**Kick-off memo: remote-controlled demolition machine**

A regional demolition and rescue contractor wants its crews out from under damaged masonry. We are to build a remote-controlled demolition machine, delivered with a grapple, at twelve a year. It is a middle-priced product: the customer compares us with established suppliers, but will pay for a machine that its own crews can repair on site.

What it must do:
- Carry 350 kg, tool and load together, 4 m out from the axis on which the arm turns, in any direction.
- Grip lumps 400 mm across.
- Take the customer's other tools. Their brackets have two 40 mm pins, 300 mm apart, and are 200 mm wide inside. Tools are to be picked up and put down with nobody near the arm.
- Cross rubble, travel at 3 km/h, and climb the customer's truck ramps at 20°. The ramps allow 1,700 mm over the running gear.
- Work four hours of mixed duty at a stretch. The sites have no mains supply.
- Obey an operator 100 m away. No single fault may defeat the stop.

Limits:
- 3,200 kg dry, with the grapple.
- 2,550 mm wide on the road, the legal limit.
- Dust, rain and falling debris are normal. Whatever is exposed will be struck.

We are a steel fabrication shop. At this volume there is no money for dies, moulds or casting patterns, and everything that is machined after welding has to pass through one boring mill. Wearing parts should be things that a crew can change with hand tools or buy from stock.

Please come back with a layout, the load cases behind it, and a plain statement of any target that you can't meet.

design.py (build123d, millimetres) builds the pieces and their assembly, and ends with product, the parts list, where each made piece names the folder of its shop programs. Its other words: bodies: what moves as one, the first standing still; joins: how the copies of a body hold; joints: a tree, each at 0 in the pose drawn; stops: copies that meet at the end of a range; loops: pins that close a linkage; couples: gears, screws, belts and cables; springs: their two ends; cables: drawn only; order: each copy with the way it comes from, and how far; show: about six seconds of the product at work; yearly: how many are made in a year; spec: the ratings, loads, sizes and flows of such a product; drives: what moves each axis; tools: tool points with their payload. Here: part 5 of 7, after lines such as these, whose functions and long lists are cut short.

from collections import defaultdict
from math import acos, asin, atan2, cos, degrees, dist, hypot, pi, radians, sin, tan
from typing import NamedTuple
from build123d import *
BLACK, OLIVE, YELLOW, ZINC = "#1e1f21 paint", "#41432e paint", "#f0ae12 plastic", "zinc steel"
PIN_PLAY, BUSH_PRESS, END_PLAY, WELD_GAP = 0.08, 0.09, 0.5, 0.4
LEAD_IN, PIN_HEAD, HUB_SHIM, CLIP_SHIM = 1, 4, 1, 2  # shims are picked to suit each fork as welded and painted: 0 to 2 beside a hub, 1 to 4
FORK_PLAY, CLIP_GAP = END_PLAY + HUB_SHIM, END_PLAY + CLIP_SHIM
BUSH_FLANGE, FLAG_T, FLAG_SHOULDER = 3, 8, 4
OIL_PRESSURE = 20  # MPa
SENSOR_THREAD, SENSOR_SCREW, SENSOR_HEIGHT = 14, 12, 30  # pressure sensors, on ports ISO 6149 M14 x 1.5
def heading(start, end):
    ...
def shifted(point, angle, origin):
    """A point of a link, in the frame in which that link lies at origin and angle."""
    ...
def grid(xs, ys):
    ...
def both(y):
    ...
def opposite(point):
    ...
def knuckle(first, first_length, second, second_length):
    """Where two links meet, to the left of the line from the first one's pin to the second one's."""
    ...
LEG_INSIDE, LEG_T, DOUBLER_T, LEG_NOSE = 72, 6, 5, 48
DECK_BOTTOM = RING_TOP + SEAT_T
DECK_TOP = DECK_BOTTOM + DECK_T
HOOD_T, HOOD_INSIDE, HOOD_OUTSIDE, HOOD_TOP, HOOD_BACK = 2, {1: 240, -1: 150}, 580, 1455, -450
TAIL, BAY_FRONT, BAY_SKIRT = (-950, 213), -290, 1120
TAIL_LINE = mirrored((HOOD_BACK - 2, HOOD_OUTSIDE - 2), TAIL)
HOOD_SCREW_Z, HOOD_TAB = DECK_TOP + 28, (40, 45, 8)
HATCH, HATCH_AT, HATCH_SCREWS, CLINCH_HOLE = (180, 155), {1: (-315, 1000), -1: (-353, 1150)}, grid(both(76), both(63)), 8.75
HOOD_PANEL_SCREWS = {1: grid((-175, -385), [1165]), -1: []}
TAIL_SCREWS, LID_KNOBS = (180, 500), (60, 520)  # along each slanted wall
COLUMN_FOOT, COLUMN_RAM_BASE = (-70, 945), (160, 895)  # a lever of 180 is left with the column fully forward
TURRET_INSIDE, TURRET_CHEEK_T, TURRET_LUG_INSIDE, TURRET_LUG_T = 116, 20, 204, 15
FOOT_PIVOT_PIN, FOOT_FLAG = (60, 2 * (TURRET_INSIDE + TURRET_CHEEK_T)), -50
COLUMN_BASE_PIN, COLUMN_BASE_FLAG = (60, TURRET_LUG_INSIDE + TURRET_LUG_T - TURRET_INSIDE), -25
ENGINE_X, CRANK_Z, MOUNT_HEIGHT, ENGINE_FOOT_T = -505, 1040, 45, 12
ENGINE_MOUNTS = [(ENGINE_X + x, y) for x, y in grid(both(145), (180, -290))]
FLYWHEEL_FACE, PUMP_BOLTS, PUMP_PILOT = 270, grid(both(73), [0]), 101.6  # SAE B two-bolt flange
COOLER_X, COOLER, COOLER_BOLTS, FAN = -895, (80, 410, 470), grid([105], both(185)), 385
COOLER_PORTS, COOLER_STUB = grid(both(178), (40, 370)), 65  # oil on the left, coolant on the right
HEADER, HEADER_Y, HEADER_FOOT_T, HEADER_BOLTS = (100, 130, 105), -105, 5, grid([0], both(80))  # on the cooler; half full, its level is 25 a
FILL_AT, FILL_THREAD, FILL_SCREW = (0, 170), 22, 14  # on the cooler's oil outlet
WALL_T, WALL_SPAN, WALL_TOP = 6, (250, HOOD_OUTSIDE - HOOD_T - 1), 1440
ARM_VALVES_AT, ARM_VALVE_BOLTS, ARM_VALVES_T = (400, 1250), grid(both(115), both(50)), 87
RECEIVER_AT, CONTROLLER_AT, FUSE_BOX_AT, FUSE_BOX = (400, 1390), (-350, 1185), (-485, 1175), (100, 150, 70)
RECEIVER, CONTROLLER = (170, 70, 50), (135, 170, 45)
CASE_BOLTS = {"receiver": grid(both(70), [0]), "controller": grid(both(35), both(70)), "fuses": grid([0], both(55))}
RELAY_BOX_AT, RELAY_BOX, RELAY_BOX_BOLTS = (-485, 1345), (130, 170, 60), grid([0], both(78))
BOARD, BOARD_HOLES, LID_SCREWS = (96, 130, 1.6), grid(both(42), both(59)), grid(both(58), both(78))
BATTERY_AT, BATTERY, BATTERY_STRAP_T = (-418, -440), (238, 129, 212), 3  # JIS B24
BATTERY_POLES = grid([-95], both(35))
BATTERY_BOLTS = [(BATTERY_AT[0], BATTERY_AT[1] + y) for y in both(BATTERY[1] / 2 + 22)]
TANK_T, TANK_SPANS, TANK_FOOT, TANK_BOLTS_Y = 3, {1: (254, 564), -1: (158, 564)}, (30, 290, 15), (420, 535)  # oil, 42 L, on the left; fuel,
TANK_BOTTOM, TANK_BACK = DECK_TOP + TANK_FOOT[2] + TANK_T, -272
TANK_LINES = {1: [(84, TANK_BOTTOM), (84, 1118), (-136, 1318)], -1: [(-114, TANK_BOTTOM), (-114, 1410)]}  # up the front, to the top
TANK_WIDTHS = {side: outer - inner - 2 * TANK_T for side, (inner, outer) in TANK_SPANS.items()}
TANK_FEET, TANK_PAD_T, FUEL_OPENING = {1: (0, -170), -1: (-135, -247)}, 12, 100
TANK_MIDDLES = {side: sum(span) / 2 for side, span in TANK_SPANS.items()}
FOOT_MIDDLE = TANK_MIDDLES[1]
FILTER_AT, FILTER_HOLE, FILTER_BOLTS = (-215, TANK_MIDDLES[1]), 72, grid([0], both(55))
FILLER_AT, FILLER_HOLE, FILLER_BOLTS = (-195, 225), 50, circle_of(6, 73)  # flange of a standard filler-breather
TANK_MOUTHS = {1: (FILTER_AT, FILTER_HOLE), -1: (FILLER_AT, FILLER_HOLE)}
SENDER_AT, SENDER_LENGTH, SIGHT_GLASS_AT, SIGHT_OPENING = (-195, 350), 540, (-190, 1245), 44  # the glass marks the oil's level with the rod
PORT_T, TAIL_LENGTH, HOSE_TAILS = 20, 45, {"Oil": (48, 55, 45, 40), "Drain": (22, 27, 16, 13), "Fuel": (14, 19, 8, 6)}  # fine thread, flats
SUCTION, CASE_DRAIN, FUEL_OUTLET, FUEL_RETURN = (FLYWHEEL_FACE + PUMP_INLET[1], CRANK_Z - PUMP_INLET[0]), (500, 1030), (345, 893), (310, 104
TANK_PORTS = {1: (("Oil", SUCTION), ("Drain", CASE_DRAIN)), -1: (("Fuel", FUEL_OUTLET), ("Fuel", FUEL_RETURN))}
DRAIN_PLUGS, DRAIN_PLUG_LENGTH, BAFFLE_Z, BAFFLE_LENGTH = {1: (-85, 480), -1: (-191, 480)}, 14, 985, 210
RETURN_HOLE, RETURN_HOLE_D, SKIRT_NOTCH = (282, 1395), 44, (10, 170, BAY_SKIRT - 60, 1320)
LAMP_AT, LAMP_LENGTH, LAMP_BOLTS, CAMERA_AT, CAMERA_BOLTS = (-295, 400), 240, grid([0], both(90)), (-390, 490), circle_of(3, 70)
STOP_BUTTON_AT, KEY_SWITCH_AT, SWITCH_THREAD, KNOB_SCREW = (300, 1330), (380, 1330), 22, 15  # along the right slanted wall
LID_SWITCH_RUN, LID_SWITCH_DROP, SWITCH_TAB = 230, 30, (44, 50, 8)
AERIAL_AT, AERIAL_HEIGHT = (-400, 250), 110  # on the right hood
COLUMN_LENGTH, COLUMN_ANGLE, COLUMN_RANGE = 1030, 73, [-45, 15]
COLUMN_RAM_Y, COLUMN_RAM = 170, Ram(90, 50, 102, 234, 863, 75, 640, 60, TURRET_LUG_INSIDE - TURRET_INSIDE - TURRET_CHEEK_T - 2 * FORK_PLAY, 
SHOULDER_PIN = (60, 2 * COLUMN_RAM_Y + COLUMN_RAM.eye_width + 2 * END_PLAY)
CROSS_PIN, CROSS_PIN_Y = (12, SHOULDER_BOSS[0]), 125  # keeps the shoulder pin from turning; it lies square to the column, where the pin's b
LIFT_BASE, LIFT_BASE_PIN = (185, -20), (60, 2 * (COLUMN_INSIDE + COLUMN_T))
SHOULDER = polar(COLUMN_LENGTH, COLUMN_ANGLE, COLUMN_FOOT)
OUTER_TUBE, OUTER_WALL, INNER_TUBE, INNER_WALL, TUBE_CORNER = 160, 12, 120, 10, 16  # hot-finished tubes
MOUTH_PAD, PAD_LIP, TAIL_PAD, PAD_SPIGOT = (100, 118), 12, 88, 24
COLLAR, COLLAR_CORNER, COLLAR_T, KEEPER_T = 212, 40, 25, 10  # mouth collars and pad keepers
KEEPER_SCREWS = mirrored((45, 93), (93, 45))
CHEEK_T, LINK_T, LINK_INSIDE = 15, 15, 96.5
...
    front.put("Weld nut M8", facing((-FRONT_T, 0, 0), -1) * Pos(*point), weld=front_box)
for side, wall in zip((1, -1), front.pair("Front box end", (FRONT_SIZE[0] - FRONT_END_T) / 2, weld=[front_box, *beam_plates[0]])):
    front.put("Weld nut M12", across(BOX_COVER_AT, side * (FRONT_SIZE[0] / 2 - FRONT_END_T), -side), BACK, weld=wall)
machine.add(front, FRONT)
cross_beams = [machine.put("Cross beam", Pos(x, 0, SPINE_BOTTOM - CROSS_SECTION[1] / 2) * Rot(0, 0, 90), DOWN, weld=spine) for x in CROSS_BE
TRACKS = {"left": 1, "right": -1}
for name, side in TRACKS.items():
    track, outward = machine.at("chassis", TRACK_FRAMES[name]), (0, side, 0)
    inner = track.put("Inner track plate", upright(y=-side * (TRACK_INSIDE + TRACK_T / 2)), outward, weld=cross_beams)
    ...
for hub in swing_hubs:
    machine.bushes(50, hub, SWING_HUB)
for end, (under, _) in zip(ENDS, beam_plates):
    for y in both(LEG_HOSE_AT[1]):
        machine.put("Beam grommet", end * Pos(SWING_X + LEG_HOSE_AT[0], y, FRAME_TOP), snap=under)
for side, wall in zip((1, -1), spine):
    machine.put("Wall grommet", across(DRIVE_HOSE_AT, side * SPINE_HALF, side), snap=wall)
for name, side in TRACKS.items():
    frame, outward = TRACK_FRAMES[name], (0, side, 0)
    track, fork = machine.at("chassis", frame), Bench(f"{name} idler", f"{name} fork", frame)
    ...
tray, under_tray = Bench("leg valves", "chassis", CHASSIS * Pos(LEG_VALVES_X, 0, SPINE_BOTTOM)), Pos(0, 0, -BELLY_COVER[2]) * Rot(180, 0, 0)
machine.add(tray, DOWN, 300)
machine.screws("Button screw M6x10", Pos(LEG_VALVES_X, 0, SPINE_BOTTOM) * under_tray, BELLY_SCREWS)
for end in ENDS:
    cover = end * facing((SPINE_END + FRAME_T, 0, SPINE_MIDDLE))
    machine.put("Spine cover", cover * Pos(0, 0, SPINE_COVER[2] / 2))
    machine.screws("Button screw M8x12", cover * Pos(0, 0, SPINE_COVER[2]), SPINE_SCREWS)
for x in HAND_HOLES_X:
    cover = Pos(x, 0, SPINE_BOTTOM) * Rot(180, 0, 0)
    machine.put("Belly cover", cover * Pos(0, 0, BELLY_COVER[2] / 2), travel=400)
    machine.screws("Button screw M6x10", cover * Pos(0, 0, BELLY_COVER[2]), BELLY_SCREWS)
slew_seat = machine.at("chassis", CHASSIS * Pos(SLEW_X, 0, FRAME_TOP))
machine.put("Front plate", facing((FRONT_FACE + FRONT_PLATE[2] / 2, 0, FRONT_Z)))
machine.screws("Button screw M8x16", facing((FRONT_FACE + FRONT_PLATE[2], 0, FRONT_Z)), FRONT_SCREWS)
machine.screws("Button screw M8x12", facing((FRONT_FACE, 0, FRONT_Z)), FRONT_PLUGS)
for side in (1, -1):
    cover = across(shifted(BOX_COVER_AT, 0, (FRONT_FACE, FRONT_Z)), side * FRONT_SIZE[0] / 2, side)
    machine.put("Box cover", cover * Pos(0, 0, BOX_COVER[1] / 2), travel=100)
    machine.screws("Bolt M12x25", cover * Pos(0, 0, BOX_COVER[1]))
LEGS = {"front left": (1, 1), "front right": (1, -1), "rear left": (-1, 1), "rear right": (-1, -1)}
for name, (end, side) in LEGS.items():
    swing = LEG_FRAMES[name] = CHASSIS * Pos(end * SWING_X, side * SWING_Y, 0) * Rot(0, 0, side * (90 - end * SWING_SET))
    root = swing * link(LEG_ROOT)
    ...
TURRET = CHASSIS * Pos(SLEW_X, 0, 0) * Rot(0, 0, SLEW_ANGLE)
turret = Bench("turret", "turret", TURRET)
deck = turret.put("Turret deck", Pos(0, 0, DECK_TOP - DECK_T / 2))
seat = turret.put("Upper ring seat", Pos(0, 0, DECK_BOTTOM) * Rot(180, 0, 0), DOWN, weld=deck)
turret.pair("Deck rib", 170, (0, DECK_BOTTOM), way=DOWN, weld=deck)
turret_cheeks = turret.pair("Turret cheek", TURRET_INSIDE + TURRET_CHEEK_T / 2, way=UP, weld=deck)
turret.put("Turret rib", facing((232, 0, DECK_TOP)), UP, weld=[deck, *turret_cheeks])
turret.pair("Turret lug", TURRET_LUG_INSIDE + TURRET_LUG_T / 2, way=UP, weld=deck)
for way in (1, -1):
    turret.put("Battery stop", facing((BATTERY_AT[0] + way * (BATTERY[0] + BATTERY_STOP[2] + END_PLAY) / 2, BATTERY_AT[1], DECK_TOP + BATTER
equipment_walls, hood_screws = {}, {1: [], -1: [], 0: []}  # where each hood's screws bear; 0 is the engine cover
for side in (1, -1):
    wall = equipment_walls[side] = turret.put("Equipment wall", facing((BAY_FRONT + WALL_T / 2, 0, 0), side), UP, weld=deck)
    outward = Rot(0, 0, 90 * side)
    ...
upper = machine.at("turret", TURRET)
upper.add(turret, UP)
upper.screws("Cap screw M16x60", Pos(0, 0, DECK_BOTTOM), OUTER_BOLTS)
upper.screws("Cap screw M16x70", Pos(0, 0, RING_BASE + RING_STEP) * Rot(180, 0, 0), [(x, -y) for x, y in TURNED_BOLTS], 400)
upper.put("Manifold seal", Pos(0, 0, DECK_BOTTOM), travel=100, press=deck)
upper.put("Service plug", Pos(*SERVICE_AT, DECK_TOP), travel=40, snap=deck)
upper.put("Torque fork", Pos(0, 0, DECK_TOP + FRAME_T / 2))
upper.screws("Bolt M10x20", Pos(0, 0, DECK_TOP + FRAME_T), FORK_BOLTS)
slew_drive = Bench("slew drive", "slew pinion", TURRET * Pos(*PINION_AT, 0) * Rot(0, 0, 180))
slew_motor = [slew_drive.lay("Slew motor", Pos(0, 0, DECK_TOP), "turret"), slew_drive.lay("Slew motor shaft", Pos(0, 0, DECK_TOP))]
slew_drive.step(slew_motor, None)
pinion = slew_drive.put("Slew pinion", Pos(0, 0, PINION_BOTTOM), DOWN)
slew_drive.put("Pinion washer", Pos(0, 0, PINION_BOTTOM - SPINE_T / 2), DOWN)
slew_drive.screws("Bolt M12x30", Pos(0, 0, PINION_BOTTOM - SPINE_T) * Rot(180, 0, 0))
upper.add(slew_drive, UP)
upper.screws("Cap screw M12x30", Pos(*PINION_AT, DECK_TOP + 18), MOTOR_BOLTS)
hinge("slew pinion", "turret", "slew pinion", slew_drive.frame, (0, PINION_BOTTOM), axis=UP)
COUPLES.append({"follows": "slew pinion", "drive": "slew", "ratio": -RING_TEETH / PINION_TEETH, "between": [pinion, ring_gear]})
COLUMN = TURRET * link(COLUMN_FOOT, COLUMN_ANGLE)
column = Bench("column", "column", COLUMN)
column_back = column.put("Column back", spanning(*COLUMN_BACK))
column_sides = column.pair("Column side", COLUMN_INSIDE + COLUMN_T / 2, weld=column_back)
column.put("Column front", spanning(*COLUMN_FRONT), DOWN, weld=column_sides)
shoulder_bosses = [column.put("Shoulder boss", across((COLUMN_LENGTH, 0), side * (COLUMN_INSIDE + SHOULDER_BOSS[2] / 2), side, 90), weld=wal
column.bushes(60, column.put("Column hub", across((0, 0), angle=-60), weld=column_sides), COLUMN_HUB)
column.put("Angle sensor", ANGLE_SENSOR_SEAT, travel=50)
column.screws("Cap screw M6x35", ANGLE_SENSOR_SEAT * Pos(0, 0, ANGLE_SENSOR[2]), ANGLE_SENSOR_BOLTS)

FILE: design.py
lift_ram = Actuator("lift", "Lift", LIFT_RAM, TURRET, shifted(LIFT_BASE, COLUMN_ANGLE, COLUMN_FOOT), shifted(LIFT_LUG, BOOM_ANGLE, SHOULDER), valve=180)
column.add(lift_ram.bench, rising(lift_ram.angle - COLUMN_ANGLE))
column.flagged("Lift base pin", LIFT_BASE_PIN, across(LIFT_BASE))
upper.add(column, UP)
upper.flagged("Column foot pin", FOOT_PIVOT_PIN, across(COLUMN_FOOT, angle=FOOT_FLAG))
column_rams = []
for name, side in TRACKS.items():
    column_rams.append(ram := Actuator(f"{name} column", "Column", COLUMN_RAM, TURRET, COLUMN_RAM_BASE, SHOULDER, side * COLUMN_RAM_Y, 180 + 45 * side))
    upper.add(ram.bench, rising(30))
    upper.flagged("Column cylinder pin", COLUMN_BASE_PIN, across(COLUMN_RAM_BASE, side * (TURRET_INSIDE + COLUMN_BASE_PIN[1] / 2), side, COLUMN_BASE_FLAG))
hinge("column", "turret", "column", COLUMN, travel=COLUMN_RANGE)
for ram in column_rams:
    ram.between("turret", "column")
drive("column", ram.copies, 2 * COLUMN_RAM.push * ram.lever(TURRET, COLUMN_FOOT), 12)


# ---------------------------------------------------------------- Boom
def tail_pads(bench, tube, places, axis):
    for turn in range(0, 360, 90):
        bench.put("Tail pad", Pos(places[turn % 180 > 0], 0, axis) * Rot(turn, 0, 0) * Pos(0, 0, INNER_TUBE / 2), press=tube)


def mouth(x, axis, turn=0):
    """The frame of an outer tube's end: x points out of it."""
    return Pos(x, 0, axis) * Rot(0, 0, turn)


def mouth_collar(bench, end, tube):
    return bench.put("Mouth collar", end * facing((PAD_LIP - COLLAR_T / 2, 0, 0)), weld=tube)


def mouth_pads(bench, end, **more):
    for turn in range(0, 360, 90):
        pad = bench.lay("Mouth pad", end * Rot(turn, 0, 0) * Pos(0, 0, OUTER_TUBE / 2 - OUTER_WALL))
        bench.step([pad], bearing(end, FRONT), MOUTH_PAD[0] + PAD_LIP + 3, **more)
        bench.screws("Button screw M10x16", end * Rot(turn, 0, 0) * Pos(-MOUTH_PAD[0] / 2, 0, OUTER_TUBE / 2))
    for turn in ENDS:
        face = end * facing((PAD_LIP, 0, 0)) * turn
        bench.put("Pad keeper", face * Pos(0, 0, KEEPER_T / 2), bearing(face, FRONT), travel=200)
        bench.route([bench.lay("Button screw M10x30", face * Pos(*point, KEEPER_T)) for point in KEEPER_SCREWS], bearing(face, (0, 0, 33)), bearing(face, (200, 0, 0)), **more)


LINK_BEARINGS = {"Elbow": ("Knuckle pin", KNUCKLE_PIN, ELBOW_BOSS, "Link bush 50", "Lever hub", LEVER_HUB), "Wrist": ("Link pin", LINK_PIN, WRIST_BOSS, "Link bush", "Link hub", LINK_HUB)}


def linkage(bench, name, kind, on, lever_body, guide_pin, lever_pin, lengths, ram):
    """Two guide links on a hub, and a tied pair of short links from their joint to a lever; a rod pushes the joint."""
    joint, (pin, pin_size, boss_size, boss_bush, hub, hub_size) = knuckle(guide_pin, lengths[0], lever_pin, lengths[1]), LINK_BEARINGS[kind]
    short = Bench(f"{name} link", f"{name} link", bench.frame * link(joint, heading(joint, lever_pin)))
    cheeks = short.pair(f"{kind} link", SHORT_LINK_INSIDE + LINK_T / 2, weld=short.put("Link tie", Pos(lengths[1] / 2, 0, 0)))
    bosses = [short.put(f"{kind} link boss", across((0, 0), side * (SHORT_LINK_INSIDE + LINK_BOSS_LENGTH / 2), side, 75), weld=cheek) for side, cheek in zip((1, -1), cheeks)]
    short.bushes(pin_size[0], short.put(hub, across((lengths[1], 0), angle=100), weld=cheeks), hub_size)
    for boss in bosses:
        short.bushes(pin_size[0], boss, boss_size, boss_bush)
    guide, way = bench.at(f"{name} guide", bench.frame), heading(guide_pin, joint)
    guide.pair(f"{kind} guide link", LINK_INSIDE + LINK_T / 2, guide_pin, way)
    guide.add(short, UP)
    for piece, size, point, angle in zip(("Link pin", pin), (LINK_PIN, pin_size), (guide_pin, joint), GUIDE_FLAGS[kind]):
        place = across(point, angle=way + angle)
        guide.circlip(guide.flagged(piece, size, place), size, place)
    hinge(guide.body, on, guide.body, bench.frame, guide_pin)
    hinge(short.body, guide.body, short.body, bench.frame, joint)
    loop(short.body, lever_body, bench.frame, lever_pin)
    ram.between(on, guide.body)
    return joint


def link_torque(ram, frame, guide_pin, joint, lever_pin, pivot):
    """N m that the cylinder gives at the pivot as it pulls, through the linkage as drawn."""
    arm = lambda centre: dist(joint, centre) * abs(sin(radians(heading(joint, centre) - heading(joint, lever_pin))))
    return ram.ram.pull * ram.lever(frame, guide_pin) * arm(pivot) / arm(guide_pin)


BOOM = TURRET * link(SHOULDER, BOOM_ANGLE)
boom = Bench("boom", "boom", BOOM)
tube = boom.put("Outer boom tube", Pos(0, 0, BOOM_AXIS))
cheeks = boom.pair("Boom cheek", (OUTER_TUBE + CHEEK_T) / 2, weld=tube)
BOOM_MOUTH = mouth(BOOM_OUTER[1], BOOM_AXIS)
mouth_collar(boom, BOOM_MOUTH, tube)
guide = boom.put("Shoulder hose guide", facing((SHOULDER_EYE[0], 0, 0)), UP, weld=tube)
for eye_at in (SHOULDER_EYE, opposite(SHOULDER_EYE)):
    boom.put("Eye liner", facing(eye_at) * Pos(0, 0, HOSE_GUIDE_T / 2), travel=40, snap=guide)
boom.bushes(60, boom.put("Boom hub", across((0, 0), angle=120), weld=cheeks), BOOM_HUB)
head = Bench("boom head", "boom head", BOOM)
tube = head.put("Inner boom tube", Pos(0, 0, BOOM_AXIS))
bulkheads = [head.put("Head bulkhead", facing((x, 0, BOOM_AXIS)), weld=tube) for x in HEAD_BULKHEADS]
cheeks = head.pair("Head cheek", HEAD_INSIDE + HEAD_T / 2, weld=bulkheads)
head.put("Head belly", spanning(*HEAD_BELLY), DOWN, weld=cheeks)
for side, cheek in zip((1, -1), cheeks):
    head.put("Trunnion doubler", upright(y=side * (HEAD_INSIDE + HEAD_T + TRUNNION_DOUBLER_T / 2)), (0, side, 0), weld=cheek)
    guide = head.put("Elbow hose guide", facing((ELBOW_EYE[0], 0, 0), side), (0, side, 0), weld=cheek)
    head.put("Eye liner", facing((ELBOW_EYE[0] + HOSE_GUIDE_T / 2, side * ELBOW_EYE[1], ELBOW_EYE[2])), travel=40, snap=guide)
head.bushes(40, head.put("Link hub", across(ELBOW_GUIDE, angle=-30), weld=cheeks), LINK_HUB)
tail_pads(head, tube, BOOM_TAIL_PADS, BOOM_AXIS)
boom.add(head, FRONT)
mouth_pads(boom, BOOM_MOUTH)
reach_rams = [Actuator(f"{name} reach", "Reach", REACH_RAM, BOOM, REACH_BASE, REACH_ROD, side * REACH_Y, 0) for name, side in TRACKS.items()]
for ram, way in zip(reach_rams, (LEFT, RIGHT)):
    boom.add(ram.bench, way)
for bench, point in ((boom, REACH_BASE), (boom.at("boom head", BOOM), REACH_ROD)):
    for side in (1, -1):
        bench.put("Hub shim 40", across(point, side * (REACH_PIN[1] / 2 - HUB_SHIM), side), travel=12)
    bench.capped("Reach pin", REACH_PIN, across(point))
arm = machine.at("boom", BOOM)
arm.add(boom, UP)
column_top = machine.at("column", COLUMN * link((COLUMN_LENGTH, 0), 90))
shoulder_pin = column_top.capped("Shoulder pin", SHOULDER_PIN, across((0, 0)))
column_top.put("Cross pin", facing((0, CROSS_PIN_Y, 0)), travel=CROSS_PIN[1] + 5, press=[shoulder_bosses[0], shoulder_pin])
arm.flagged("Lift rod pin", LIFT_LUG_PIN, across(LIFT_LUG, 0, -1, LIFT_LUG_FLAG))
hinge("shoulder", "column", "boom", BOOM, travel=BOOM_RANGE)
lift_ram.between("column", "boom")
drive("shoulder", lift_ram.copies, LIFT_RAM.push * lift_ram.lever(TURRET, SHOULDER), 15)
slide("boom telescope", "boom", "boom head", BOOM * link((BOOM_MOUTH_PADS, BOOM_AXIS)), ram.travel, stops=ram.copies[:2])
for ram in reach_rams:
    ram.between("boom", "boom head")
drive("boom telescope", ram.copies, 2 * REACH_RAM.pull, 200)  # a port relief limits their push to 16 MPa, a quarter of what buckles them

# ---------------------------------------------------------------- Stick
STICK = BOOM * link(ELBOW, STICK_ANGLE - BOOM_ANGLE)
stick = Bench("stick", "stick", STICK)
tube = stick.put("Inner stick tube", Pos(0, 0, STICK_AXIS))
cheeks = stick.pair("Stick cheek", (INNER_TUBE + STICK_CHEEK_T) / 2, weld=tube)
stick.bushes(50, stick.put("Elbow hub", across((0, 0), angle=-90), weld=cheeks), ELBOW_HUB)
tail_pads(stick, tube, STICK_TAIL_PADS, STICK_AXIS)
drawn_out = {name: bearing(STICK, (-120, 0, 0)) for name in BODIES["stick"]}
nose = Bench("stick sleeve", "stick sleeve", STICK)
tube = nose.put("Outer stick tube", Pos(0, 0, STICK_AXIS))
cheeks = nose.pair("Nose cheek", (OUTER_TUBE + CHEEK_T) / 2, weld=tube)

nose_hubs = [nose.put("Link hub", across(point, angle=angle), weld=cheeks) for point, angle in ((WRIST_GUIDE, 90), (WRIST_PIVOT, 60))]
nose.put("Nose top", Pos(0, 0, STICK_TOP - 2 - LEG_T / 2), weld=cheeks)
nose.put("Nose belly", upright(), DOWN, weld=cheeks)
STICK_MOUTH = mouth(STICK_OUTER[0], STICK_AXIS, 180)
nose.pair("Pitch ear", PITCH_EAR_INSIDE + PITCH_EAR_T / 2, way=UP, weld=[tube, mouth_collar(nose, STICK_MOUTH, tube)])
GUARDS = [Pos(sum(GUARD_SPAN) / 2, 0, 0) * turn for turn in ENDS]
for guard in GUARDS:
    nose.put("Selector guard", guard, bearing(guard, LEFT), weld=tube)
for hub in nose_hubs:
    nose.bushes(40, hub, LINK_HUB)
stick_ram = Actuator("stick", "Stick", STICK_RAM, STICK, STICK_RAM_BASE, STICK_RAM_ROD, bodies=("stick sleeve", "stick"))
stick.add(stick_ram.bench, FRONT)
stick.add(nose, FRONT)
mouth_pads(stick.at("stick sleeve", STICK), STICK_MOUTH, aside=drawn_out)
stick.pin("Stick rod pin", STICK_ROD_PIN, across(STICK_RAM_ROD))
sleeve_side = stick.at("stick sleeve", STICK)
sleeve_side.pin("Stick base pin", STICK_BASE_PIN, across(STICK_RAM_BASE))
SHELVES = {side: Pos(sum(GUARD_SPAN) / 2, side * SELECTOR_Y, GUARD_Z[0] + 20) for side in (1, -1)}
for shelf in SHELVES.values():
    sleeve_side.put("Selector block", shelf * Pos(SELECTOR_X, 0, GUARD_T / 2))
    sleeve_side.screws("Bolt M8x16", shelf * Pos(SELECTOR_X, 0, -GUARD_T / 2) * Rot(180, 0, 0), SELECTOR_BOLTS)
    sleeve_side.put("Coupling block", shelf * Pos(COUPLING_X, 0, -GUARD_T / 2), DOWN)
    sleeve_side.screws("Bolt M8x16", shelf * Pos(COUPLING_X, 0, GUARD_T / 2), COUPLING_BOLTS)
arm = machine.at("boom head", BOOM)
arm.add(stick, FRONT)
arm.flagged("Elbow pin", ELBOW_PIN, across(ELBOW, angle=ELBOW_FLAG))
lever = shifted(STICK_LEVER, STICK_ANGLE - BOOM_ANGLE, ELBOW)
elbow_ram = Actuator("elbow", "Elbow", ELBOW_RAM, BOOM, ELBOW_TRUNNION, knuckle(ELBOW_GUIDE, ELBOW_GUIDE_LENGTH, lever, ELBOW_LINK_LENGTH), valve=0)
arm.add(elbow_ram.bench, UP)
for side in (1, -1):
    arm.stub(across(ELBOW_TRUNNION, side * (HEAD_INSIDE + HEAD_T + TRUNNION_DOUBLER_T), side, 90))
hinge("elbow", "boom head", "stick", STICK, travel=ELBOW_RANGE)
joint = linkage(arm, "elbow", "Elbow", "boom head", "stick", ELBOW_GUIDE, lever, (ELBOW_GUIDE_LENGTH, ELBOW_LINK_LENGTH), elbow_ram)
machine.at("stick", STICK).flagged("Lever pin", LEVER_PIN, across(STICK_LEVER, angle=LEVER_FLAG))
drive("elbow", elbow_ram.copies, link_torque(elbow_ram, BOOM, ELBOW_GUIDE, joint, lever, ELBOW), 20)  # a port relief limits its push to 16 MPa
slide("stick telescope", "stick", "stick sleeve", STICK * link((STICK_MOUTH_PADS, STICK_AXIS)), stick_ram.travel, stops=stick_ram.copies)
drive("stick telescope", stick_ram.copies[::-1], STICK_RAM.pull, 200)

# ---------------------------------------------------------------- Wrist
WRIST = STICK * link(WRIST_PIVOT, -STICK_ANGLE)
TILT = WRIST * Pos(TOOL_X, 0, TILT_Z)
TILT_PLANE = TILT * Pos(TILT_X - TOOL_X, 0, 0) * Rot(0, 0, 90)
wrist = Bench("wrist", "wrist", WRIST)
wrist_floor = wrist.put("Wrist floor", Pos(TOOL_X, 0, WRIST_FLOOR + WRIST_FLOOR_T / 2))
wrist_sides = wrist.pair("Wrist side", LINK_INSIDE + LINK_T / 2, weld=wrist_floor)
for x in WRIST_WALLS:
    wrist.put("Wrist wall", facing((x, 0, 0)), UP, weld=[wrist_floor, *wrist_sides])
for way in (1, -1):
    wrist.put("Wrist lug", facing((TOOL_X + way * (WRIST_LUG_X + WRIST_LUG_T / 2), 0, TILT_Z), way), weld=[wrist_floor, *wrist_sides])

yoke = Bench("rotator", "tilt yoke", TILT)
yoke_plate = yoke.put("Yoke plate", Pos(0, 0, YOKE_TOP - YOKE_T / 2))
EARS = [facing((way * (YOKE_HALF[0] + YOKE_EAR_T / 2), 0, 0), way) for way in (1, -1)]
ears = [yoke.put("Yoke ear", place, weld=yoke_plate) for place in EARS]
for ear, place in zip(ears, EARS):
    yoke.put("Link bush 50", place, press=ear)
    yoke.put("Hub shim 50", place * Pos(0, 0, YOKE_EAR_T / 2), travel=12)
rotator = [yoke.lay("Rotator housing", Pos()), yoke.lay("Rotator worm", Pos(0, *WORM_AT), "worm"), yoke.lay("Rotator wheel", Rot(0, 0, TOOL_TURN), "coupler"), yoke.lay("Rotator valve", Pos())]
yoke.step(rotator, DOWN)
yoke.screws("Bolt M12x30", Pos(0, 0, YOKE_TOP), ROTATOR_BOLTS)
yoke.put("Reducing valve", Location(REDUCER_SEAT), travel=25)
for point in OUTPUT_DOWELS:
    yoke.put("Flange dowel", Rot(0, 0, TOOL_TURN) * Pos(*point, ROTATOR_FACE + DOWEL_DEPTH) * Rot(180, 0, 0), body="coupler", travel=30, press=rotator[2])
bracket = Bench("tilt bracket", yoke.body, TILT * Location(ROTATOR_SIDE))
base = bracket.put("Tilt base", Pos(0, 0, TILT_BASE_T / 2))
bracket.at(yoke.body, TILT_PLANE).pair("Tilt lug", TILT_RAM.eye_width / 2 + END_PLAY + TILT_LUG_T / 2, way=FRONT, weld=base)
yoke.add(bracket, LEFT)
yoke.screws("Cap screw M12x35", Location(ROTATOR_SIDE) * Pos(0, 0, TILT_BASE_T), TILT_BASE_BOLTS)
wrist.add(yoke, DOWN)
for way in (1, -1):
    wrist.stub(facing((TOOL_X + way * (WRIST_LUG_X + WRIST_LUG_T), 0, TILT_Z), way))

# ---------------------------------------------------------------- Coupler
COUPLER = TILT * Pos(0, 0, ROTATOR_FACE) * Rot(0, 0, TOOL_TURN)
LOCK = COUPLER * link(LATCH_PIN, TOOL_PIN_SLOPE)
coupler = Bench("coupler", "coupler", COUPLER)
top = coupler.put("Coupler top", Pos(0, 0, -COUPLER_TOP_T / 2))
sides = coupler.pair("Coupler side", COUPLER_INSIDE + COUPLER_T / 2, weld=top)
coupler.at("coupler", LOCK).put("Lock wall", facing((LOCK_RAM_X[1] + LOCK_WALL_T / 2, 0, PLUNGER_Z)), DOWN, weld=sides)
coupler.at("coupler", LOCK).put("Lock guide", facing((sum(LOCK_GUIDE) / 2, 0, PLUNGER_Z)), DOWN, weld=sides)
CATCH = link(CATCH_AT) * Pos(0, 0, -CATCH_PLATE[1]) * Rot(180, 0, 0)
coupler.at("coupler", LOCK).put("Catch plate", CATCH * Pos(0, 0, -CATCH_PLATE[1] / 2), DOWN, weld=sides)
for y in both(PLUNGER_Y):
    coupler.at("coupler", LOCK).put("Grease nipple", Pos(sum(LOCK_GUIDE) / 2, y, PLUNGER_Z - LOCK_GUIDE_HALF) * Rot(180, 0, 0), travel=20)
wrist.add(coupler, DOWN)
wrist.at("coupler", COUPLER).screws("Cap screw M16x40", Pos(0, 0, -COUPLER_TOP_T) * Rot(180, 0, 0), OUTPUT_BOLTS, 250)
lock = Bench("coupler lock", "coupler lock", LOCK * facing((0, 0, PLUNGER_Z)))
lock_yoke = lock.put("Lock yoke", Pos(0, 0, PLUNGER[2] + LOCK_YOKE_T / 2))
for y in both(LOCK_RAM_Y):
    lock_ram = [lock.lay("Lock barrel", Pos(y, 0, LOCK_RAM_X[1]), "coupler"), lock.lay("Lock rod", Pos(y, 0, PLUNGER[2] + LOCK_YOKE_T))]
    lock.step(lock_ram, UP)
lock.screws("Button screw M10x30", Pos(0, 0, PLUNGER[2]) * Rot(180, 0, 0), grid(both(LOCK_RAM_Y), [0]))

arm = machine.at("stick sleeve", STICK)
arm.add(wrist, FRONT)
lever = shifted(WRIST_LEVER, -STICK_ANGLE, WRIST_PIVOT)
pitch_ram = Actuator("pitch", "Pitch", PITCH_RAM, STICK, PITCH_BASE, knuckle(WRIST_GUIDE, WRIST_GUIDE_LENGTH, lever, WRIST_LINK_LENGTH), valve=0)
arm.add(pitch_ram.bench, UP)
arm.flagged("Pitch base pin", PITCH_BASE_PIN, across(PITCH_BASE, 0, -1, PITCH_BASE_FLAG))
hinge("wrist pitch", "stick sleeve", "wrist", WRIST, travel=PITCH_RANGE)
joint = linkage(arm, "wrist", "Wrist", "stick sleeve", "wrist", WRIST_GUIDE, lever, (WRIST_GUIDE_LENGTH, WRIST_LINK_LENGTH), pitch_ram)
arm = machine.at("wrist", WRIST)
tilt_ram = Actuator("tilt", "Tilt", TILT_RAM, TILT_PLANE, TILT_TRUNNION, TILT_EYE, valve=90)
TILT_BLOCKS = [facing((x, TILT_TRUNNION[0], TILT_Z + TILT_TRUNNION[1])) for x in TILT_BLOCK_X]
for number, (place, way) in enumerate(zip(TILT_BLOCKS, (FRONT, BACK)), 1):
    block = Bench(f"tilt block {number}", "wrist", WRIST * place)
    block.put("Trunnion bush", press=block.put("Tilt block"), travel=30)
    tilt_ram.bench.at("wrist", WRIST).add(block, way, 40)
    arm.put("Tilt dowel", place * Pos(TILT_BLOCK_FOOT - LINK_T, 0, 0) * Rot(0, 90, 0), travel=30, press=wrist_sides[0])
arm.add(tilt_ram.bench, LEFT)
for place in TILT_BLOCKS:
    arm.screws("Cap screw M12x130", place * Pos(TILT_BLOCK_END, 0, 0) * Rot(0, 90, 0), grid([0], TILT_BLOCK_BOLTS))
arm.at(yoke.body, TILT_PLANE).pin("Tilt rod pin", TILT_ROD_PIN, across(TILT_EYE))
arm.screws("Cap screw M6x12", across((0, 0), -LINK_INSIDE - LINK_T, -1), WRIST_PEGS)
for number, (point, angle) in enumerate(WRIST_PINS, 1):
    place = across(point, 0, -1, angle)
    unit = Bench(f"wrist pin {number}", "wrist", WRIST * place)
    pin = unit.put("Wrist pin")
    unit.put("Flag 40", Rot(0, 0, WRIST_FLAG) * Pos(0, 0, (LINK_PIN[1] + FLAG_T) / 2), weld=pin)
    arm.add(unit, RIGHT, LINK_PIN[1] + 30)
    arm.shim(LINK_PIN, place)
    arm.put("Spring clip", place * Pos(0, 0, -CLIP_AT), rising(angle), travel=70, snap=pin)
drive("wrist pitch", pitch_ram.copies, link_torque(pitch_ram, STICK, WRIST_GUIDE, joint, lever, WRIST_PIVOT), 35)  # a port relief limits its push to 16 MPa
hinge("wrist tilt", "wrist", "tilt yoke", TILT, travel=TILT_RANGE, axis=FRONT)
tilt_ram.between("wrist", "tilt yoke")
drive("wrist tilt", tilt_ram.copies, TILT_RAM.pull * tilt_ram.lever(TILT_PLANE, (0, 0)), 25)
hinge("rotator", "tilt yoke", "coupler", COUPLER, (0, 30), axis=UP)
hinge("worm", "tilt yoke", "worm", TILT * Pos(0, *WORM_AT), axis=FRONT)
COUPLES.append({"follows": "worm", "drive": "rotator", "ratio": WORM_RATIO, "between": rotator[1:3], "unit": True})
drive("rotator", rotator, 3000, 48)  # 50 cm3 x 20 MPa x 48, at 40% efficiency
slide("coupler lock", "coupler", "coupler lock", LOCK * link((LOCK_GUIDE[0], PLUNGER_Z)), [0, LOCK_STROKE])
drive("coupler lock", lock_ram, 2 * OIL_PRESSURE * pi * (16 ** 2 - 10 ** 2), 40)  # 19.6 kN to unlock; they lock with 17 kN, from 10 MPa and their springs

# ---------------------------------------------------------------- Grapple
GRAPPLE = COUPLER * Pos(0, 0, GRAPPLE_TOP) * Rot(0, 0, 90)
adapter = Bench("adapter", "coupler", COUPLER)
flange = adapter.put("Adapter flange", Pos(0, 0, ADAPTER_FLOOR - ADAPTER_T / 2))
sides = adapter.pair("Adapter side", (TOOL_WIDTH + ADAPTER_T) / 2, weld=flange)
tool_pins = [adapter.put("Tool pin", across(point), weld=sides) for point in (HOOK_PIN, LATCH_PIN)]
grapple = Bench("grapple", "coupler", GRAPPLE)
flange = grapple.put("Grapple flange", Pos(0, 0, -GRAPPLE_FLANGE[2] / 2))
grapple.pair("Grapple bar", JAW_LUG_INSIDE + GRAPPLE_BAR_T / 2, way=DOWN, weld=flange)
cheeks = grapple.pair("Grapple cheek", GRAPPLE_INSIDE + GRAPPLE_T / 2, weld=flange)
grapple.put("Sector guard", Pos(0, 0, JAW_PIVOT[1] + SECTOR_GUARD_Z - SECTOR_GUARD[1] / 2), DOWN, weld=cheeks)
for side, cheek in zip((1, -1), cheeks):
    for x in both(GRAPPLE_RIB_X):
        grapple.put("Grapple rib", facing((x, side * JAW_PIN[1] / 2, -GRAPPLE_FLANGE[2]), side), (0, side, 0), weld=[flange, cheek])
    grapple.put("Cheek plug", across(CHEEK_PLUG_AT, side * JAW_PIN[1] / 2, side), travel=20)
sectors, jaw_rams = [], {}
for name, turn, tines, mesh in zip(("jaw", "second jaw"), ENDS, TINES, (0, 0.5)):
    frame = GRAPPLE * turn
    jaw = Bench(name, name, frame * link(JAW_PIVOT))
    back = jaw.put(f"{name.capitalize()} back", upright())
    lip = jaw.put("Jaw lip", spanning(*(on_jaw_back(3, dist(*JAW_BACK[3:]) - JAW_LIP[1] / 2, -JAW_BACK_T / 2 - depth) for depth in (0, JAW_LIP[0]))), BACK, weld=back)
    jaw.pair("Jaw lug", JAW_LUG_INSIDE + JAW_LUG_T / 2, weld=[back, lip])
    for y in tines:
        jaw.put("Tine", upright(y=y), DOWN, weld=[back, lip])
    jaw.screws("Bolt M12x40", upright() * Location(JAW_FOOT.offset(TINE_TAIL)), grid(TINE_BOLTS, tines))
    sides = jaw.pair("Jaw side", JAW_INSIDE + JAW_T / 2, weld=[back, lip])
    hub = jaw.lay("Jaw hub", across((0, 0), angle=100), weld=sides)
    for y in SECTOR_Y:
        seams = [sides[y < 0]] if abs(y) > JAW_INSIDE - SECTOR_T else [sectors[-1], hub]  # the outer one is welded round its back, to the side and to the inner one
        sectors.append(jaw.put("Timing sector", upright(y=y, angle=180 + (1 - mesh) * 360 / SECTOR_TEETH), BACK, weld=seams))
    jaw.step([hub], LEFT)
    face = link(JAW_FACE[0], heading(*JAW_FACE))
    for x in FACE_BARS:
        jaw.put("Face bar", face * Pos(x, 0, -(JAW_FACE_T + FACE_BAR[1]) / 2), travel=200, weld=sides)
    jaw.bushes(JAW_PIN[0], hub, JAW_HUB)
    ram = jaw_rams[name] = Actuator(name, "Jaw", JAW_RAM, frame, JAW_RAM_BASE, shifted(JAW_RAM_ROD, 0, JAW_PIVOT))
    jaw.add(ram.bench, rising(ram.angle + 180))
    jaw.pin("Jaw rod pin", JAW_ROD_PIN, across(JAW_RAM_ROD), (-300, 0, -300))
    jaw.put("Jaw face", face, rising(190), travel=300)
    jaw.screws("Button screw M10x16", face * Pos(0, 0, JAW_FACE_T / 2), grid(FACE_BARS, both(FACE_SCREW_Y)))
    half = grapple.at("coupler", frame)
    half.add(jaw, FRONT)
    half.put("Jaw cylinder pin", across(JAW_RAM_BASE, 0, -1), travel=JAW_RAM_PIN[1] + JAW_RAM_STUD[1] + 10)
    half.put(f"Shim {JAW_RAM_PIN[0]}", across(JAW_RAM_BASE, JAW_RAM_PIN[1] / 2), travel=JAW_RAM_STUD[1] + 5)
    half.put("Washer M20", place := across(JAW_RAM_BASE, JAW_RAM_PIN[1] / 2 + CLIP_GAP), travel=JAW_RAM_STUD[1] + 5)
    half.put("Lock nut M20", place * Pos(0, 0, STUD_WASHER[2]), travel=JAW_RAM_STUD[1] + 5)
    half.flagged("Jaw pin", JAW_PIN, place := across(JAW_PIVOT, 0, -1 if mesh else 1, 180))
    half.put("Grease nipple", place * Pos(0, 0, JAW_PIN[1] / 2 + FLAG_T), travel=20)
    hinge(name, "coupler", name, jaw.frame, travel=None if mesh else JAW_RANGE)
    ram.between("coupler", name)
    if not mesh:
        drive(name, ram.copies, 2 * JAW_RAM.push * ram.lever(frame, JAW_PIVOT), 27)
COUPLES.append({"follows": "second jaw", "drive": "jaw", "ratio": 1, "between": [sectors[-2], sectors[0]]})
for point in GRAPPLE_DOWELS:
    grapple.put("Flange dowel", Pos(*point, -GRAPPLE_FLANGE[2]), travel=30, press=flange)
grapple.add(adapter, UP)
grapple.screws("Bolt M12x30", Pos(0, 0, ADAPTER_T), GRAPPLE_BOLTS)
GROUPS.append({"group": grapple.name, "steps": grapple.steps})
latch = machine.at("coupler", LOCK)
latch.route([f"@{grapple.name}"], (80, 0, 0), (0, 0, -900), turn={"at": spot(COUPLER * link(HOOK_PIN)), "axis": bearing(COUPLER, RIGHT), "angle": 18})
plungers, UNDER_HOOK = [latch.lay("Plunger", facing((PLUNGER[2], y, PLUNGER_Z)), lock.body) for y in both(PLUNGER_Y)], ((0, 0, -55), (600, 0, 0))
for plunger in plungers:
    latch.route([plunger], (100, 0, 0), *UNDER_HOOK)
GROUPS.append({"group": lock.name, "steps": lock.steps})
latch.route([f"@{lock.name}"], *UNDER_HOOK)
latch.route([latch.lay("Cap screw M10x25", facing((LOCK_RAM_X[1] + LOCK_WALL_T, y, PLUNGER_Z))) for y in both(LOCK_RAM_Y)], (30, 0, 0), *UNDER_HOOK)
latch.route([latch.lay("Plunger key", facing((PLUNGER[2] + LOCK_YOKE_T - PLUNGER_KEY[1] / 2, y, PLUNGER_Z + z)), lock.body, press=lock_yoke) for y, z in PLUNGER_KEYS], (30, 0, 0), *UNDER_HOOK)
latch.route([latch.lay("Cap screw M10x30", facing((PLUNGER[2] + LOCK_YOKE_T, y, PLUNGER_Z)), lock.body) for y in both(PLUNGER_Y)], (35, 0, 0), *UNDER_HOOK)
STOPS.extend({"joint": "coupler lock", "at": at, "between": pair} for at, pair in ((0, [plungers[0], tool_pins[1]]), (LOCK_STROKE, lock_ram)))
catch = [latch.lay("Index body", CATCH), latch.lay("Index pin", CATCH, "tool catch")]
latch.step(catch, DOWN, 45)
slide("tool catch", "coupler", "tool catch", LOCK * CATCH, [0, CATCH_LIFT], UP, stops=catch)
drive("tool catch", catch, OIL_PRESSURE * pi * (CATCH_BORE ** 2 - CATCH_PIN ** 2) / 4, 40, brake=False)
tool = machine.at("coupler", COUPLER * Pos(TOOL_COUPLING_X, 0, ADAPTER_FLOOR))
tool.put("Tool coupling", way=FRONT, travel=200)
tool.screws("Cap screw M8x25", Pos(0, 0, -ADAPTER_T) * Rot(180, 0, 0), TOOL_COUPLING_BOLTS)

# ---------------------------------------------------------------- Power unit, electrics, tanks and hoods
for point in ENGINE_MOUNTS:
    upper.put("Engine mount", Pos(*point, DECK_TOP))
power = Bench("power unit", "turret", TURRET * Pos(ENGINE_X, 0, CRANK_Z))
power.step([power.lay(part, Pos()) for part in ("Engine", "Silencer", "Air cleaner")], None)

power.put("Pump", across((0, 0), FLYWHEEL_FACE))
power.screws("Cap screw M12x35", across((0, 0), FLYWHEEL_FACE + 14), PUMP_BOLTS)
upper.put("Cooler", Pos(COOLER_X, 0, DECK_TOP))
upper.screws("Bolt M10x20", Pos(COOLER_X, 0, DECK_TOP + 6), COOLER_BOLTS)
cooler_top = upper.at("turret", TURRET * Pos(COOLER_X, 0, DECK_TOP + COOLER[2]))
cooler_top.put("Header tank", Pos(0, HEADER_Y, 0))
cooler_top.screws("Bolt M6x16", Pos(0, HEADER_Y, HEADER_FOOT_T), HEADER_BOLTS)
cooler_top.put("Fill coupling", Pos(*FILL_AT, 0), travel=30)

relays = Bench("relay box", "turret", TURRET * facing((BAY_FRONT, *RELAY_BOX_AT), -1))
relays.put("Relay box")
relays.put("Relay board", Pos(0, 0, 14))
relays.screws("Cap screw M3x8", Pos(0, 0, 14 + BOARD[2]), BOARD_HOLES)
relays.put("Relay box lid", Pos(0, 0, RELAY_BOX[2]))
relays.screws("Cap screw M4x12", Pos(0, 0, RELAY_BOX[2] + 3), LID_SCREWS)
for unit, at, bolts, height, screw in (("Arm valve bank", ARM_VALVES_AT, ARM_VALVE_BOLTS, ARM_VALVES_T, "M8x100"), ("Receiver", RECEIVER_AT, CASE_BOLTS["receiver"], RECEIVER[2], "M6x60"),
                                       ("Controller", CONTROLLER_AT, CASE_BOLTS["controller"], CONTROLLER[2], "M6x55"), ("Fuse box", FUSE_BOX_AT, CASE_BOLTS["fuses"], FUSE_BOX[2], "M6x80"),
                                       (relays, RELAY_BOX_AT, RELAY_BOX_BOLTS, RELAY_BOX[2], "M6x70")):
    upper.add(unit, UP) if unit is relays else upper.put(unit, facing((BAY_FRONT, *at), -1), UP)
    upper.screws(f"Cap screw {screw}", facing((BAY_FRONT - height, *at), -1), bolts)
GROUPS.append({"group": power.name, "steps": power.steps})
upper.route([f"@{power.name}"], (0, 0, 30), (-10, 0, 0), (0, 0, 1200))
upper.screws("Bolt M10x25", Pos(0, 0, DECK_TOP + MOUNT_HEIGHT + ENGINE_FOOT_T), ENGINE_MOUNTS)

upper.put("Return grommet", facing((BAY_FRONT + WALL_T, *RETURN_HOLE)), snap=equipment_walls[1])
OUTLETS = {side: [facing((TANK_BACK - TANK_T / 2, side * y, z), -1) for _, (y, z) in ports] for side, ports in TANK_PORTS.items()}
for side, kind, pad, unit, flange, screw, bolts in ((1, "Oil", "Filter pad", "Return filter", 10, "Cap screw M8x20", FILTER_BOLTS),
                                                    (-1, "Fuel", "Filler pad", "Fuel filler", 3, "Cap screw M5x10", FILLER_BOLTS)):
    tank = Bench(f"{kind.lower()} tank", "turret", TURRET * Pos(0, side * TANK_MIDDLES[side], 0))
    tank_floor_plate = tank.put(f"{kind} tank floor", upright())
    fittings = tank.at("turret", TURRET)
    for (size, _), outlet in zip(TANK_PORTS[side], OUTLETS[side]):
        fittings.put(f"{size} port", outlet * Pos(0, 0, -TANK_T - PORT_T / 2), FRONT, weld=tank_floor_plate)
    if side > 0:
        tank.put("Tank baffle", Pos(TANK_BACK + (TANK_T + BAFFLE_LENGTH) / 2, 0, BAFFLE_Z), FRONT, weld=tank_floor_plate)
    sump = Pos(DRAIN_PLUGS[side][0], side * DRAIN_PLUGS[side][1], TANK_BOTTOM - TANK_T) * Rot(180, 0, 0)
    fittings.put("Drain port", sump * Pos(0, 0, PORT_T / 2), weld=tank_floor_plate)
    shell, lid_z = tank.put(f"{kind} tank shell", upright(), UP, weld=tank_floor_plate), TANK_LINES[side][-1][1] + TANK_T / 2
    end_y, seams = side * (TANK_WIDTHS[side] + TANK_T) / 2, [shell, tank_floor_plate]
    if side > 0:
        gauge, gauge_seat = "Sight glass", across(SIGHT_GLASS_AT, TANK_SPANS[side][0], -1)
        fittings.put("Drain port", gauge_seat * Pos(0, 0, -TANK_T - PORT_T / 2), LEFT, weld=tank.put("Oil tank gauge end", upright(y=-end_y), RIGHT, weld=seams))
    else:
        gauge, gauge_seat = "Fuel sender", Pos(SENDER_AT[0], -SENDER_AT[1], lid_z + PORT_T)
        tank.put("Fuel tank end", upright(y=-end_y), LEFT, weld=seams)
        fittings.put("Drain port", gauge_seat * Pos(0, 0, -PORT_T / 2), weld=shell)
    tank.put(f"{kind} tank end", upright(y=end_y), (0, side, 0), weld=seams)
    for x in TANK_FEET[side]:
        fittings.put("Tank foot", Pos(x, side * FOOT_MIDDLE, DECK_TOP + TANK_FOOT[2] / 2) * Rot(0, 0, 90 - 90 * side), DOWN, weld=tank_floor_plate)
    (x, y), _ = TANK_MOUTHS[side]
    mouth = Pos(x, side * (y - TANK_MIDDLES[side]), lid_z + TANK_PAD_T)
    tank.put(pad, mouth * Pos(0, 0, -TANK_PAD_T / 2), weld=shell)
    fittings.put("Drain plug", sump * Pos(0, 0, PORT_T), travel=30)
    fittings.put(gauge, gauge_seat)
    tank.put(unit, mouth)
    tank.screws(screw, mouth * Pos(0, 0, flange), bolts)
    upper.add(tank, UP)
    for (size, _), outlet in zip(TANK_PORTS[side], OUTLETS[side]):
        upper.route([upper.lay(f"{size} hose tail", outlet)], (-42, 0, 0), (0, side * 600, 0))
    upper.screws("Bolt M10x25", Pos(0, 0, DECK_BOTTOM) * Rot(180, 0, 0), [(x, -side * y) for x in TANK_FEET[side] for y in TANK_BOLTS_Y])

upper.route([upper.lay("Battery", Pos(*BATTERY_AT, DECK_TOP))], (0, 0, HOOD_TAB[1] + 3), (0, -600, 0))
upper.put("Battery strap", Pos(*BATTERY_AT, DECK_TOP) * facing((0, 0, 0)), UP)
upper.screws("Bolt M8x16", Pos(0, 0, DECK_TOP + BATTERY_STRAP_T), BATTERY_BOLTS)

cover = Bench("engine cover", "turret", TURRET)
cover_wall = cover.put("Engine cover wall")
*KNOBS, LID_SWITCH = (Pos(*on_lid(run, side), HOOD_TOP) * Rot(0, 0, side * (heading(*TAIL_LINE[:2]) + 90) - 90) for run, side in (*grid(LID_KNOBS, (1, -1)), (LID_SWITCH_RUN, -1)))
for place in KNOBS:
    cover.put("Hood tab", place * Pos(0, 0, -HOOD_T - HOOD_TAB[2] / 2), weld=cover_wall)
cover.put("Switch tab", LID_SWITCH * Pos(0, 0, SWITCH_TAB[2] / 2 - HOOD_T - LID_SWITCH_DROP), weld=cover_wall)
LID_SWITCH = LID_SWITCH * Pos(0, 0, -HOOD_T - LID_SWITCH_DROP) * Rot(180, 0, 0)
cover.put("Lid switch", LID_SWITCH, travel=LID_SWITCH_DROP + 5)
STOP_BUTTON, KEY_SWITCH = (Location(tail_plane(-1)) * Pos(run, -z, 0) for run, z in (STOP_BUTTON_AT, KEY_SWITCH_AT))
for switch, place in (("Stop button", STOP_BUTTON), ("Key switch", KEY_SWITCH)):
    cover.put(switch, place * Pos(0, 0, HOOD_T / 2))
    cover.put("Panel nut", place * Rot(180, 0, 0) * Pos(0, 0, HOOD_T / 2), travel=60)
GROUPS.append({"group": cover.name, "steps": cover.steps})
upper.route([f"@{cover.name}"], (-60, 0, 0), (0, 0, 900))
for side, name in ((1, "Left"), (-1, "Right")):
    hood = Bench(f"{name.lower()} hood", "turret", TURRET)
    shell = hood.put(f"{name} hood shell", upright(y=side * (HOOD_INSIDE[side] + HOOD_OUTSIDE) / 2))
    wall = hood.put(f"{name} hood side", upright(y=side * (HOOD_OUTSIDE - HOOD_T / 2)), (0, side, 0), weld=shell)
    hood.put(f"{name} hood inner wall", upright(y=side * (HOOD_INSIDE[side] + HOOD_T / 2)), (0, -side, 0), weld=shell)
    hatch = across(HATCH_AT[side], side * HOOD_OUTSIDE, side)
    hood.step([hood.lay("Clinch nut", hatch * Pos(*point, -HOOD_T) * Rot(180, 0, 0), press=wall) for point in HATCH_SCREWS], (0, -side, 0), 100)
    hood.put("Hatch", hatch * Pos(0, 0, HOOD_T / 2))
    hood.screws("Button screw M6x8", hatch * Pos(0, 0, HOOD_T), HATCH_SCREWS)
    for place in (across(point, side * HOOD_OUTSIDE, side) for point in HOOD_PANEL_SCREWS[side]):
        hood.put("Clinch nut", place * Pos(0, 0, -HOOD_T) * Rot(180, 0, 0), travel=100, press=wall)
        hood.screws("Button screw M6x8", place)
    for parts, (x, y), bolts, bolt in ((("Lamp bar", "Lamp lens", "Lamp connector"), LAMP_AT, LAMP_BOLTS, "Bolt M8x12"), (("Camera base", "Camera head"), CAMERA_AT, CAMERA_BOLTS, "Bolt M6x12")):
        hood.step(unit := [hood.lay(part, Pos(x, side * y, HOOD_TOP)) for part in parts], UP)
        if parts[1] == "Lamp lens":
            JOINS.extend([unit[0], part, "glue"] for part in unit[1:])  # bonded by the lamp's maker
        hood.screws(bolt, Pos(x, side * y, HOOD_TOP - HOOD_T) * Rot(180, 0, 0), bolts)
    if side < 0:
        hood.put("Aerial", AERIAL := Pos(AERIAL_AT[0], -AERIAL_AT[1], HOOD_TOP), travel=30)
        hood.put("Panel nut", AERIAL * Rot(180, 0, 0) * Pos(0, 0, HOOD_T), travel=30)
    upper.add(hood, UP)
for place in (place for places in hood_screws.values() for place in places):
    upper.screws("Button screw M8x12", place)
lid = Bench("engine lid", "turret", TURRET)
cover_top = lid.put("Engine cover top")
lid.put("Window edging", facing((BAY_FRONT + HOOD_T / 2, 0, 0)), snap=cover_top)
GROUPS.append({"group": lid.name, "steps": lid.steps})
upper.route([f"@{lid.name}"], (0, 0, 200), (-20, 0, 0), (0, 0, 600))
upper.step([upper.lay("Star knob", place) for place in KNOBS], UP, KNOB_SCREW + 10)

TOOLS = [{"on": "Coupler top-1", "at": spot(COUPLER, 0, 0, GRAPPLE_TOP), "payload_kg": 350}]
SET_LEGS = {f"{name} swing": 0 for name in LEGS}
SHOW = [
    {"move": {**SET_LEGS, "jaw": JAW_RANGE[0], "shoulder": 3}, "seconds": 0.8},
    {"move": {**SET_LEGS, "shoulder": 40, "column": -12, "elbow": -10, "wrist pitch": -18}, "seconds": 1.3},
    {"move": {**SET_LEGS, "slew": 70, "boom telescope": 280, "rotator": 120, "wrist tilt": 20}, "seconds": 1.6},
    {"move": {**SET_LEGS, "shoulder": 32, "column": -25, "stick telescope": 300, "elbow": 10, "wrist pitch": -17, "wrist tilt": 0}, "seconds": 1.3},
    {"move": {**SET_LEGS, "jaw": JAW_RANGE[1], "left track": 180, "right track": 180}, "seconds": 0.8},
    {"move": {**SET_LEGS, **dict.fromkeys(("slew", "column", "shoulder", "boom telescope", "elbow", "stick telescope", "wrist pitch", "rotator", "jaw"), 0)}, "seconds": 1.8},
]
TANK_FLOWS = [{"of": liquid, "bar": 0, "bore": HOSE_TAILS[kind][3] - 1, "in": spot(TURRET, TANK_MOUTHS[side][0][0], side * TANK_MOUTHS[side][0][1], TANK_BOTTOM + 160), "out": spot(TURRET * OUTLETS[side][0], 0, 0, TAIL_LENGTH - 3)}
              for side, kind, liquid in ((1, "Oil", "oil"), (-1, "Fuel", "diesel"))]
SPEC = {"grams": 2700000, "volts": 12, "flows": TANK_FLOWS}  # dry mass, estimated

# ================================================================ Hoses, pipes and cables
# Oil: pump, 84 L/min at 20 MPa -> filter and arm valve bank -> slew motor, column, lift, reach and elbow cylinders, both selector blocks,
#   and through the rotary manifold the leg valve bank -> leg cylinders and final drives. The return runs through cooler and filter to the tank,
#   which is topped up through the coupling on the cooler, under the lid. The manifold's other two ways bring up the leg bank's load signal,
#   which the arm bank's shuttle passes on to the pump, and the final drives' case drain, which runs through the pump's case to the tank.
#   Left selector: stick telescope, wrist pitch, tilt. Right selector: rotator, jaws, coupler lock. Each motor's brake is released by its own oil.
#   The lock opens only while a guarded switch works both its section and its enabling valve; the beeper sounds while the lock switch is open.
#   It shuts at 10 MPa, through the reducing valve, and opens at 20 MPa; once the plungers are back, the same line draws in the hook's catch.
# Coolant: head and cooler bleed to the header tank, which feeds the water pump's inlet.
# 12 V rail: battery 55 Ah and alternator 90 A, through the fuse box and its isolator.
#   starter 300 A for seconds, and alternator: 35 mm2     glow plugs 40 A: 6 mm2     starter solenoid: 2.5 mm2     fan 42 A, fuse 50 A: 10 mm2
#   The key or the radio works the start relay, and the controller the glow relay; it also sets engine and fan speed, and reads oil pressure and both temperatures.
#   controller, fuse 30 A: 4 mm2; it feeds receiver, pump sensor, both valve banks and both selector blocks (CAN; 1.8 A a coil, eight at once),
#   lamps (1.5 A each) and cameras (1 A each), and the seven sensors of its load-moment limiter (CAN; 30 mA each). The receiver's aerial stands on the right hood.
#   It reads the fuel sender and the return filter's level switch: low fuel sounds the beeper, with a quarter of an hour left, and low oil stops the engine.
# Load-moment limiter: the pressures in the four leg cylinders give each foot's load, whatever the legs' setting and the slew angle. With less than 1.5 kN
#   on two neighbouring feet it beeps, and allows only moves that draw the load in or set it down. With the feet up, it works out the arm's moment about the slew axis
#   from the column's angle and the pressures in its cylinders, and holds it to three quarters of what tips the machine on its tracks.
# Stop rail, 5 A fuse on the relay board: each of two channels runs through a contact of the lid switch, one of the stop button and one of the receiver to a force-guided relay.
#   Their contacts in series feed the dump valve (1.5 A) and the engine's fuel solenoid (1 A), so either channel cuts all drives; the controller then keeps fan and starter off.
#   A relay that has dropped stays out. The controller resets them at the key or the radio's start button, and only if it reads that both have dropped.
RUBBER, RED, HOSE, THIN_HOSE, PIPE, WIRE, LEAD = "black rubber", "red rubber", 18, 13, 10, 8, 12  # hoses of 10 and 8 bore
FERRULE = (5, 38)  # a swaged end: so much thicker than its hose, and so long; those under covers are left off


def run(body, frame, *points):
    return [(body, Vector(spot(frame, *point))) for point in points]


def ways(path):
    chords = [(b - a).normalized() for (_, a), (_, b) in zip(path, path[1:])]
    return [(before + after).normalized() for before, after in zip(chords[:1] + chords, chords + chords[-1:])]


def cable(path, diameter, finish=RUBBER, first=0, last=None):
    """Along a path, or along the part of it from first up to last."""
    through = [[body, [round(v, 1) for v in point], [round(v, 3) for v in way]] for (body, point), way in zip(path, ways(path))]
    CABLES.append({"d": diameter, "finish": finish, "through": through[first:last]})


def strands(path, places, frame, spread=()):
    """Paths that lie side by side along one. Places count across and over it, starting from the frame's y at its end; spread widens them at some points."""
    side, result = Vector(bearing(frame, LEFT)), [[] for _ in places]
    for k, ((body, point), way) in reversed(list(enumerate(zip(path, ways(path))))):
        side = (side - way * side.dot(way)).normalized()
        for strand, (a, b) in zip(result, places):
            strand.insert(0, (body, point + side * a + way.cross(side) * b * (2.4 if k in spread else 1)))
    return result


def hose(path, diameter):
    """With the swaged end that shows."""
    (_, before), (body, end) = path[-2:]
    cable(path, diameter)
    cable([(body, end + (before - end).normalized() * FERRULE[1]), (body, end)], diameter + FERRULE[0], ZINC)


def hose_pair(path, frame, wrap=None, diameter=THIN_HOSE, finish=RUBBER):
    """Flow and return. Those in the open have swaged ends, and a spiral guard between two of their points."""
    for strand in strands(path, grid(both(diameter / 2 + 0.5), [0]), frame):
        hose(strand, diameter) if wrap else cable(strand, diameter, finish)
    if wrap:
        cable(path, 2 * diameter + 10, YELLOW, *wrap)


def port(ram, end=-1, lift=22):
    """The last stretch to a holding valve: to its end toward the barrel's cap, or with end 1 toward the gland."""
    start, _, length, height, _ = ram.ram.valve
    x, z = start + length / 2 + end * (length / 2 + 16), (ram.ram.outside + height) / 2 + 6
    return run(ram.bodies[0], ram.valve, (x + end * 75, 0, z + lift), (x, 0, z))


def sensor_lead(ram):
    return run(ram.bodies[0], ram.sensor, *((x, 0, SENSOR_HEIGHT - 6) for x in (-55, -9)))

def in_frame(*points):
    return run("chassis", CHASSIS, *points)


def in_turret(*points):
    return run("turret", TURRET, *points)


def on_sleeve(*points):
    return run("stick sleeve", STICK, *points)


def on_wrist(*points):
    return run("wrist", WRIST, *points)


def on_yoke(*points):
    return run("tilt yoke", TILT, *points)


# ---------------------------------------------------------------- Power unit
TAIL_TIP = TANK_BACK - TANK_T / 2 - TAIL_LENGTH
OIL_IN, OIL_OUT, WATER_OUT, WATER_IN = ([(COOLER_X + COOLER_STUB + x, y, DECK_TOP + z) for x in (0, 35)] for y, z in COOLER_PORTS)
cable(in_turret((TAIL_TIP, *SUCTION), (ENGINE_X + 60, *SUCTION)), 56)
cable(in_turret((ENGINE_X, 465, 1060), (-503, 505, 1100), (-490, 510, 1190), (-425, 470, 1250)), 22)
cable(in_turret((ENGINE_X, 410, 1150), (-492, 410, 1205), (-440, 405, 1240), (-375, 400, 1250)), PIPE)  # load signal
cable(in_turret((ENGINE_X + 58, 350, 1085), (-415, 370, 1080), (-415, 470, 1040), (-385, *CASE_DRAIN), (TAIL_TIP, *CASE_DRAIN)), 22)  # case drain
cable(in_turret((-375, 310, 1290), (-440, 312, 1255), (-570, 310, 1170), (-685, 285, 1020), (-745, 215, 905), *OIL_IN[::-1]), 26)
cable(in_turret(*OIL_OUT, (-700, 240, 1218), (-570, 255, 1225), (-475, 252, 1285), (-410, 258, 1380), (-335, 278, 1397), (BAY_FRONT, *RETURN_HOLE), (-245, 300, 1388), (-222, 375, 1358)), 24)
cable(in_turret((TAIL_TIP, -FUEL_OUTLET[0], FUEL_OUTLET[1]), (-348, -345, 910), (-355, -330, 960), (-355, -250, 992), (-350, -170, 1010), (-350, -60, 1030)), 13)
cable(in_turret((-375, -235, 1292), (-358, -245, 1288), (-362, -290, 1262), (-368, -298, 1180), (-366, -308, 1090), (-346, -310, 1045), (TAIL_TIP, -FUEL_RETURN[0], FUEL_RETURN[1])), 13)
cable(in_turret((-590, -295, 1240), (-670, -295, 1230), (-745, -225, 1218), *WATER_IN[::-1]), 32)
cable(in_turret((-630, -220, 1000), (-690, -215, 975), (-750, -190, 905), *WATER_OUT[::-1]), 32)
HEADER_FRONT, COOLER_TOP = COOLER_X - COOLER[0] / 2 + HEADER[0], DECK_TOP + COOLER[2]
cable(in_turret((-590, -240, 1325), (-650, -235, 1345), (-760, -190, 1390), (HEADER_FRONT + 25, -145, 1400), (HEADER_FRONT, -145, 1400)), WIRE)  # bleeds the head
cable(in_turret((COOLER_X, 10, COOLER_TOP), (COOLER_X, 10, 1370), (COOLER_X, -10, 1398), (COOLER_X, HEADER_Y + HEADER[1] / 2, 1400)), WIRE)  # bleeds the cooler
cable(in_turret((HEADER_FRONT, -145, COOLER_TOP + 15), (-790, -150, 1318), (-755, -160, 1250), (-722, -180, 1100), (-700, -205, 1020), (-680, -216, 992)), HOSE)  # feeds the water pump

# ---------------------------------------------------------------- Electrics
PLUS, MINUS = ((BATTERY_AT[0] + x, BATTERY_AT[1] + y, DECK_TOP + BATTERY[2] + 6) for x, y in BATTERY_POLES)
CONTROLLER_PLUG, RECEIVER_PLUG = (BAY_FRONT - 63, *CONTROLLER_AT), (BAY_FRONT - 68, *RECEIVER_AT)


def fused(y, z):
    """Out of a gland in the fuse box's face, so far from its middle."""
    return in_turret(*((BAY_FRONT - FUSE_BOX[2] - out, FUSE_BOX_AT[0] + y, FUSE_BOX_AT[1] + z) for out in (0, 30)))
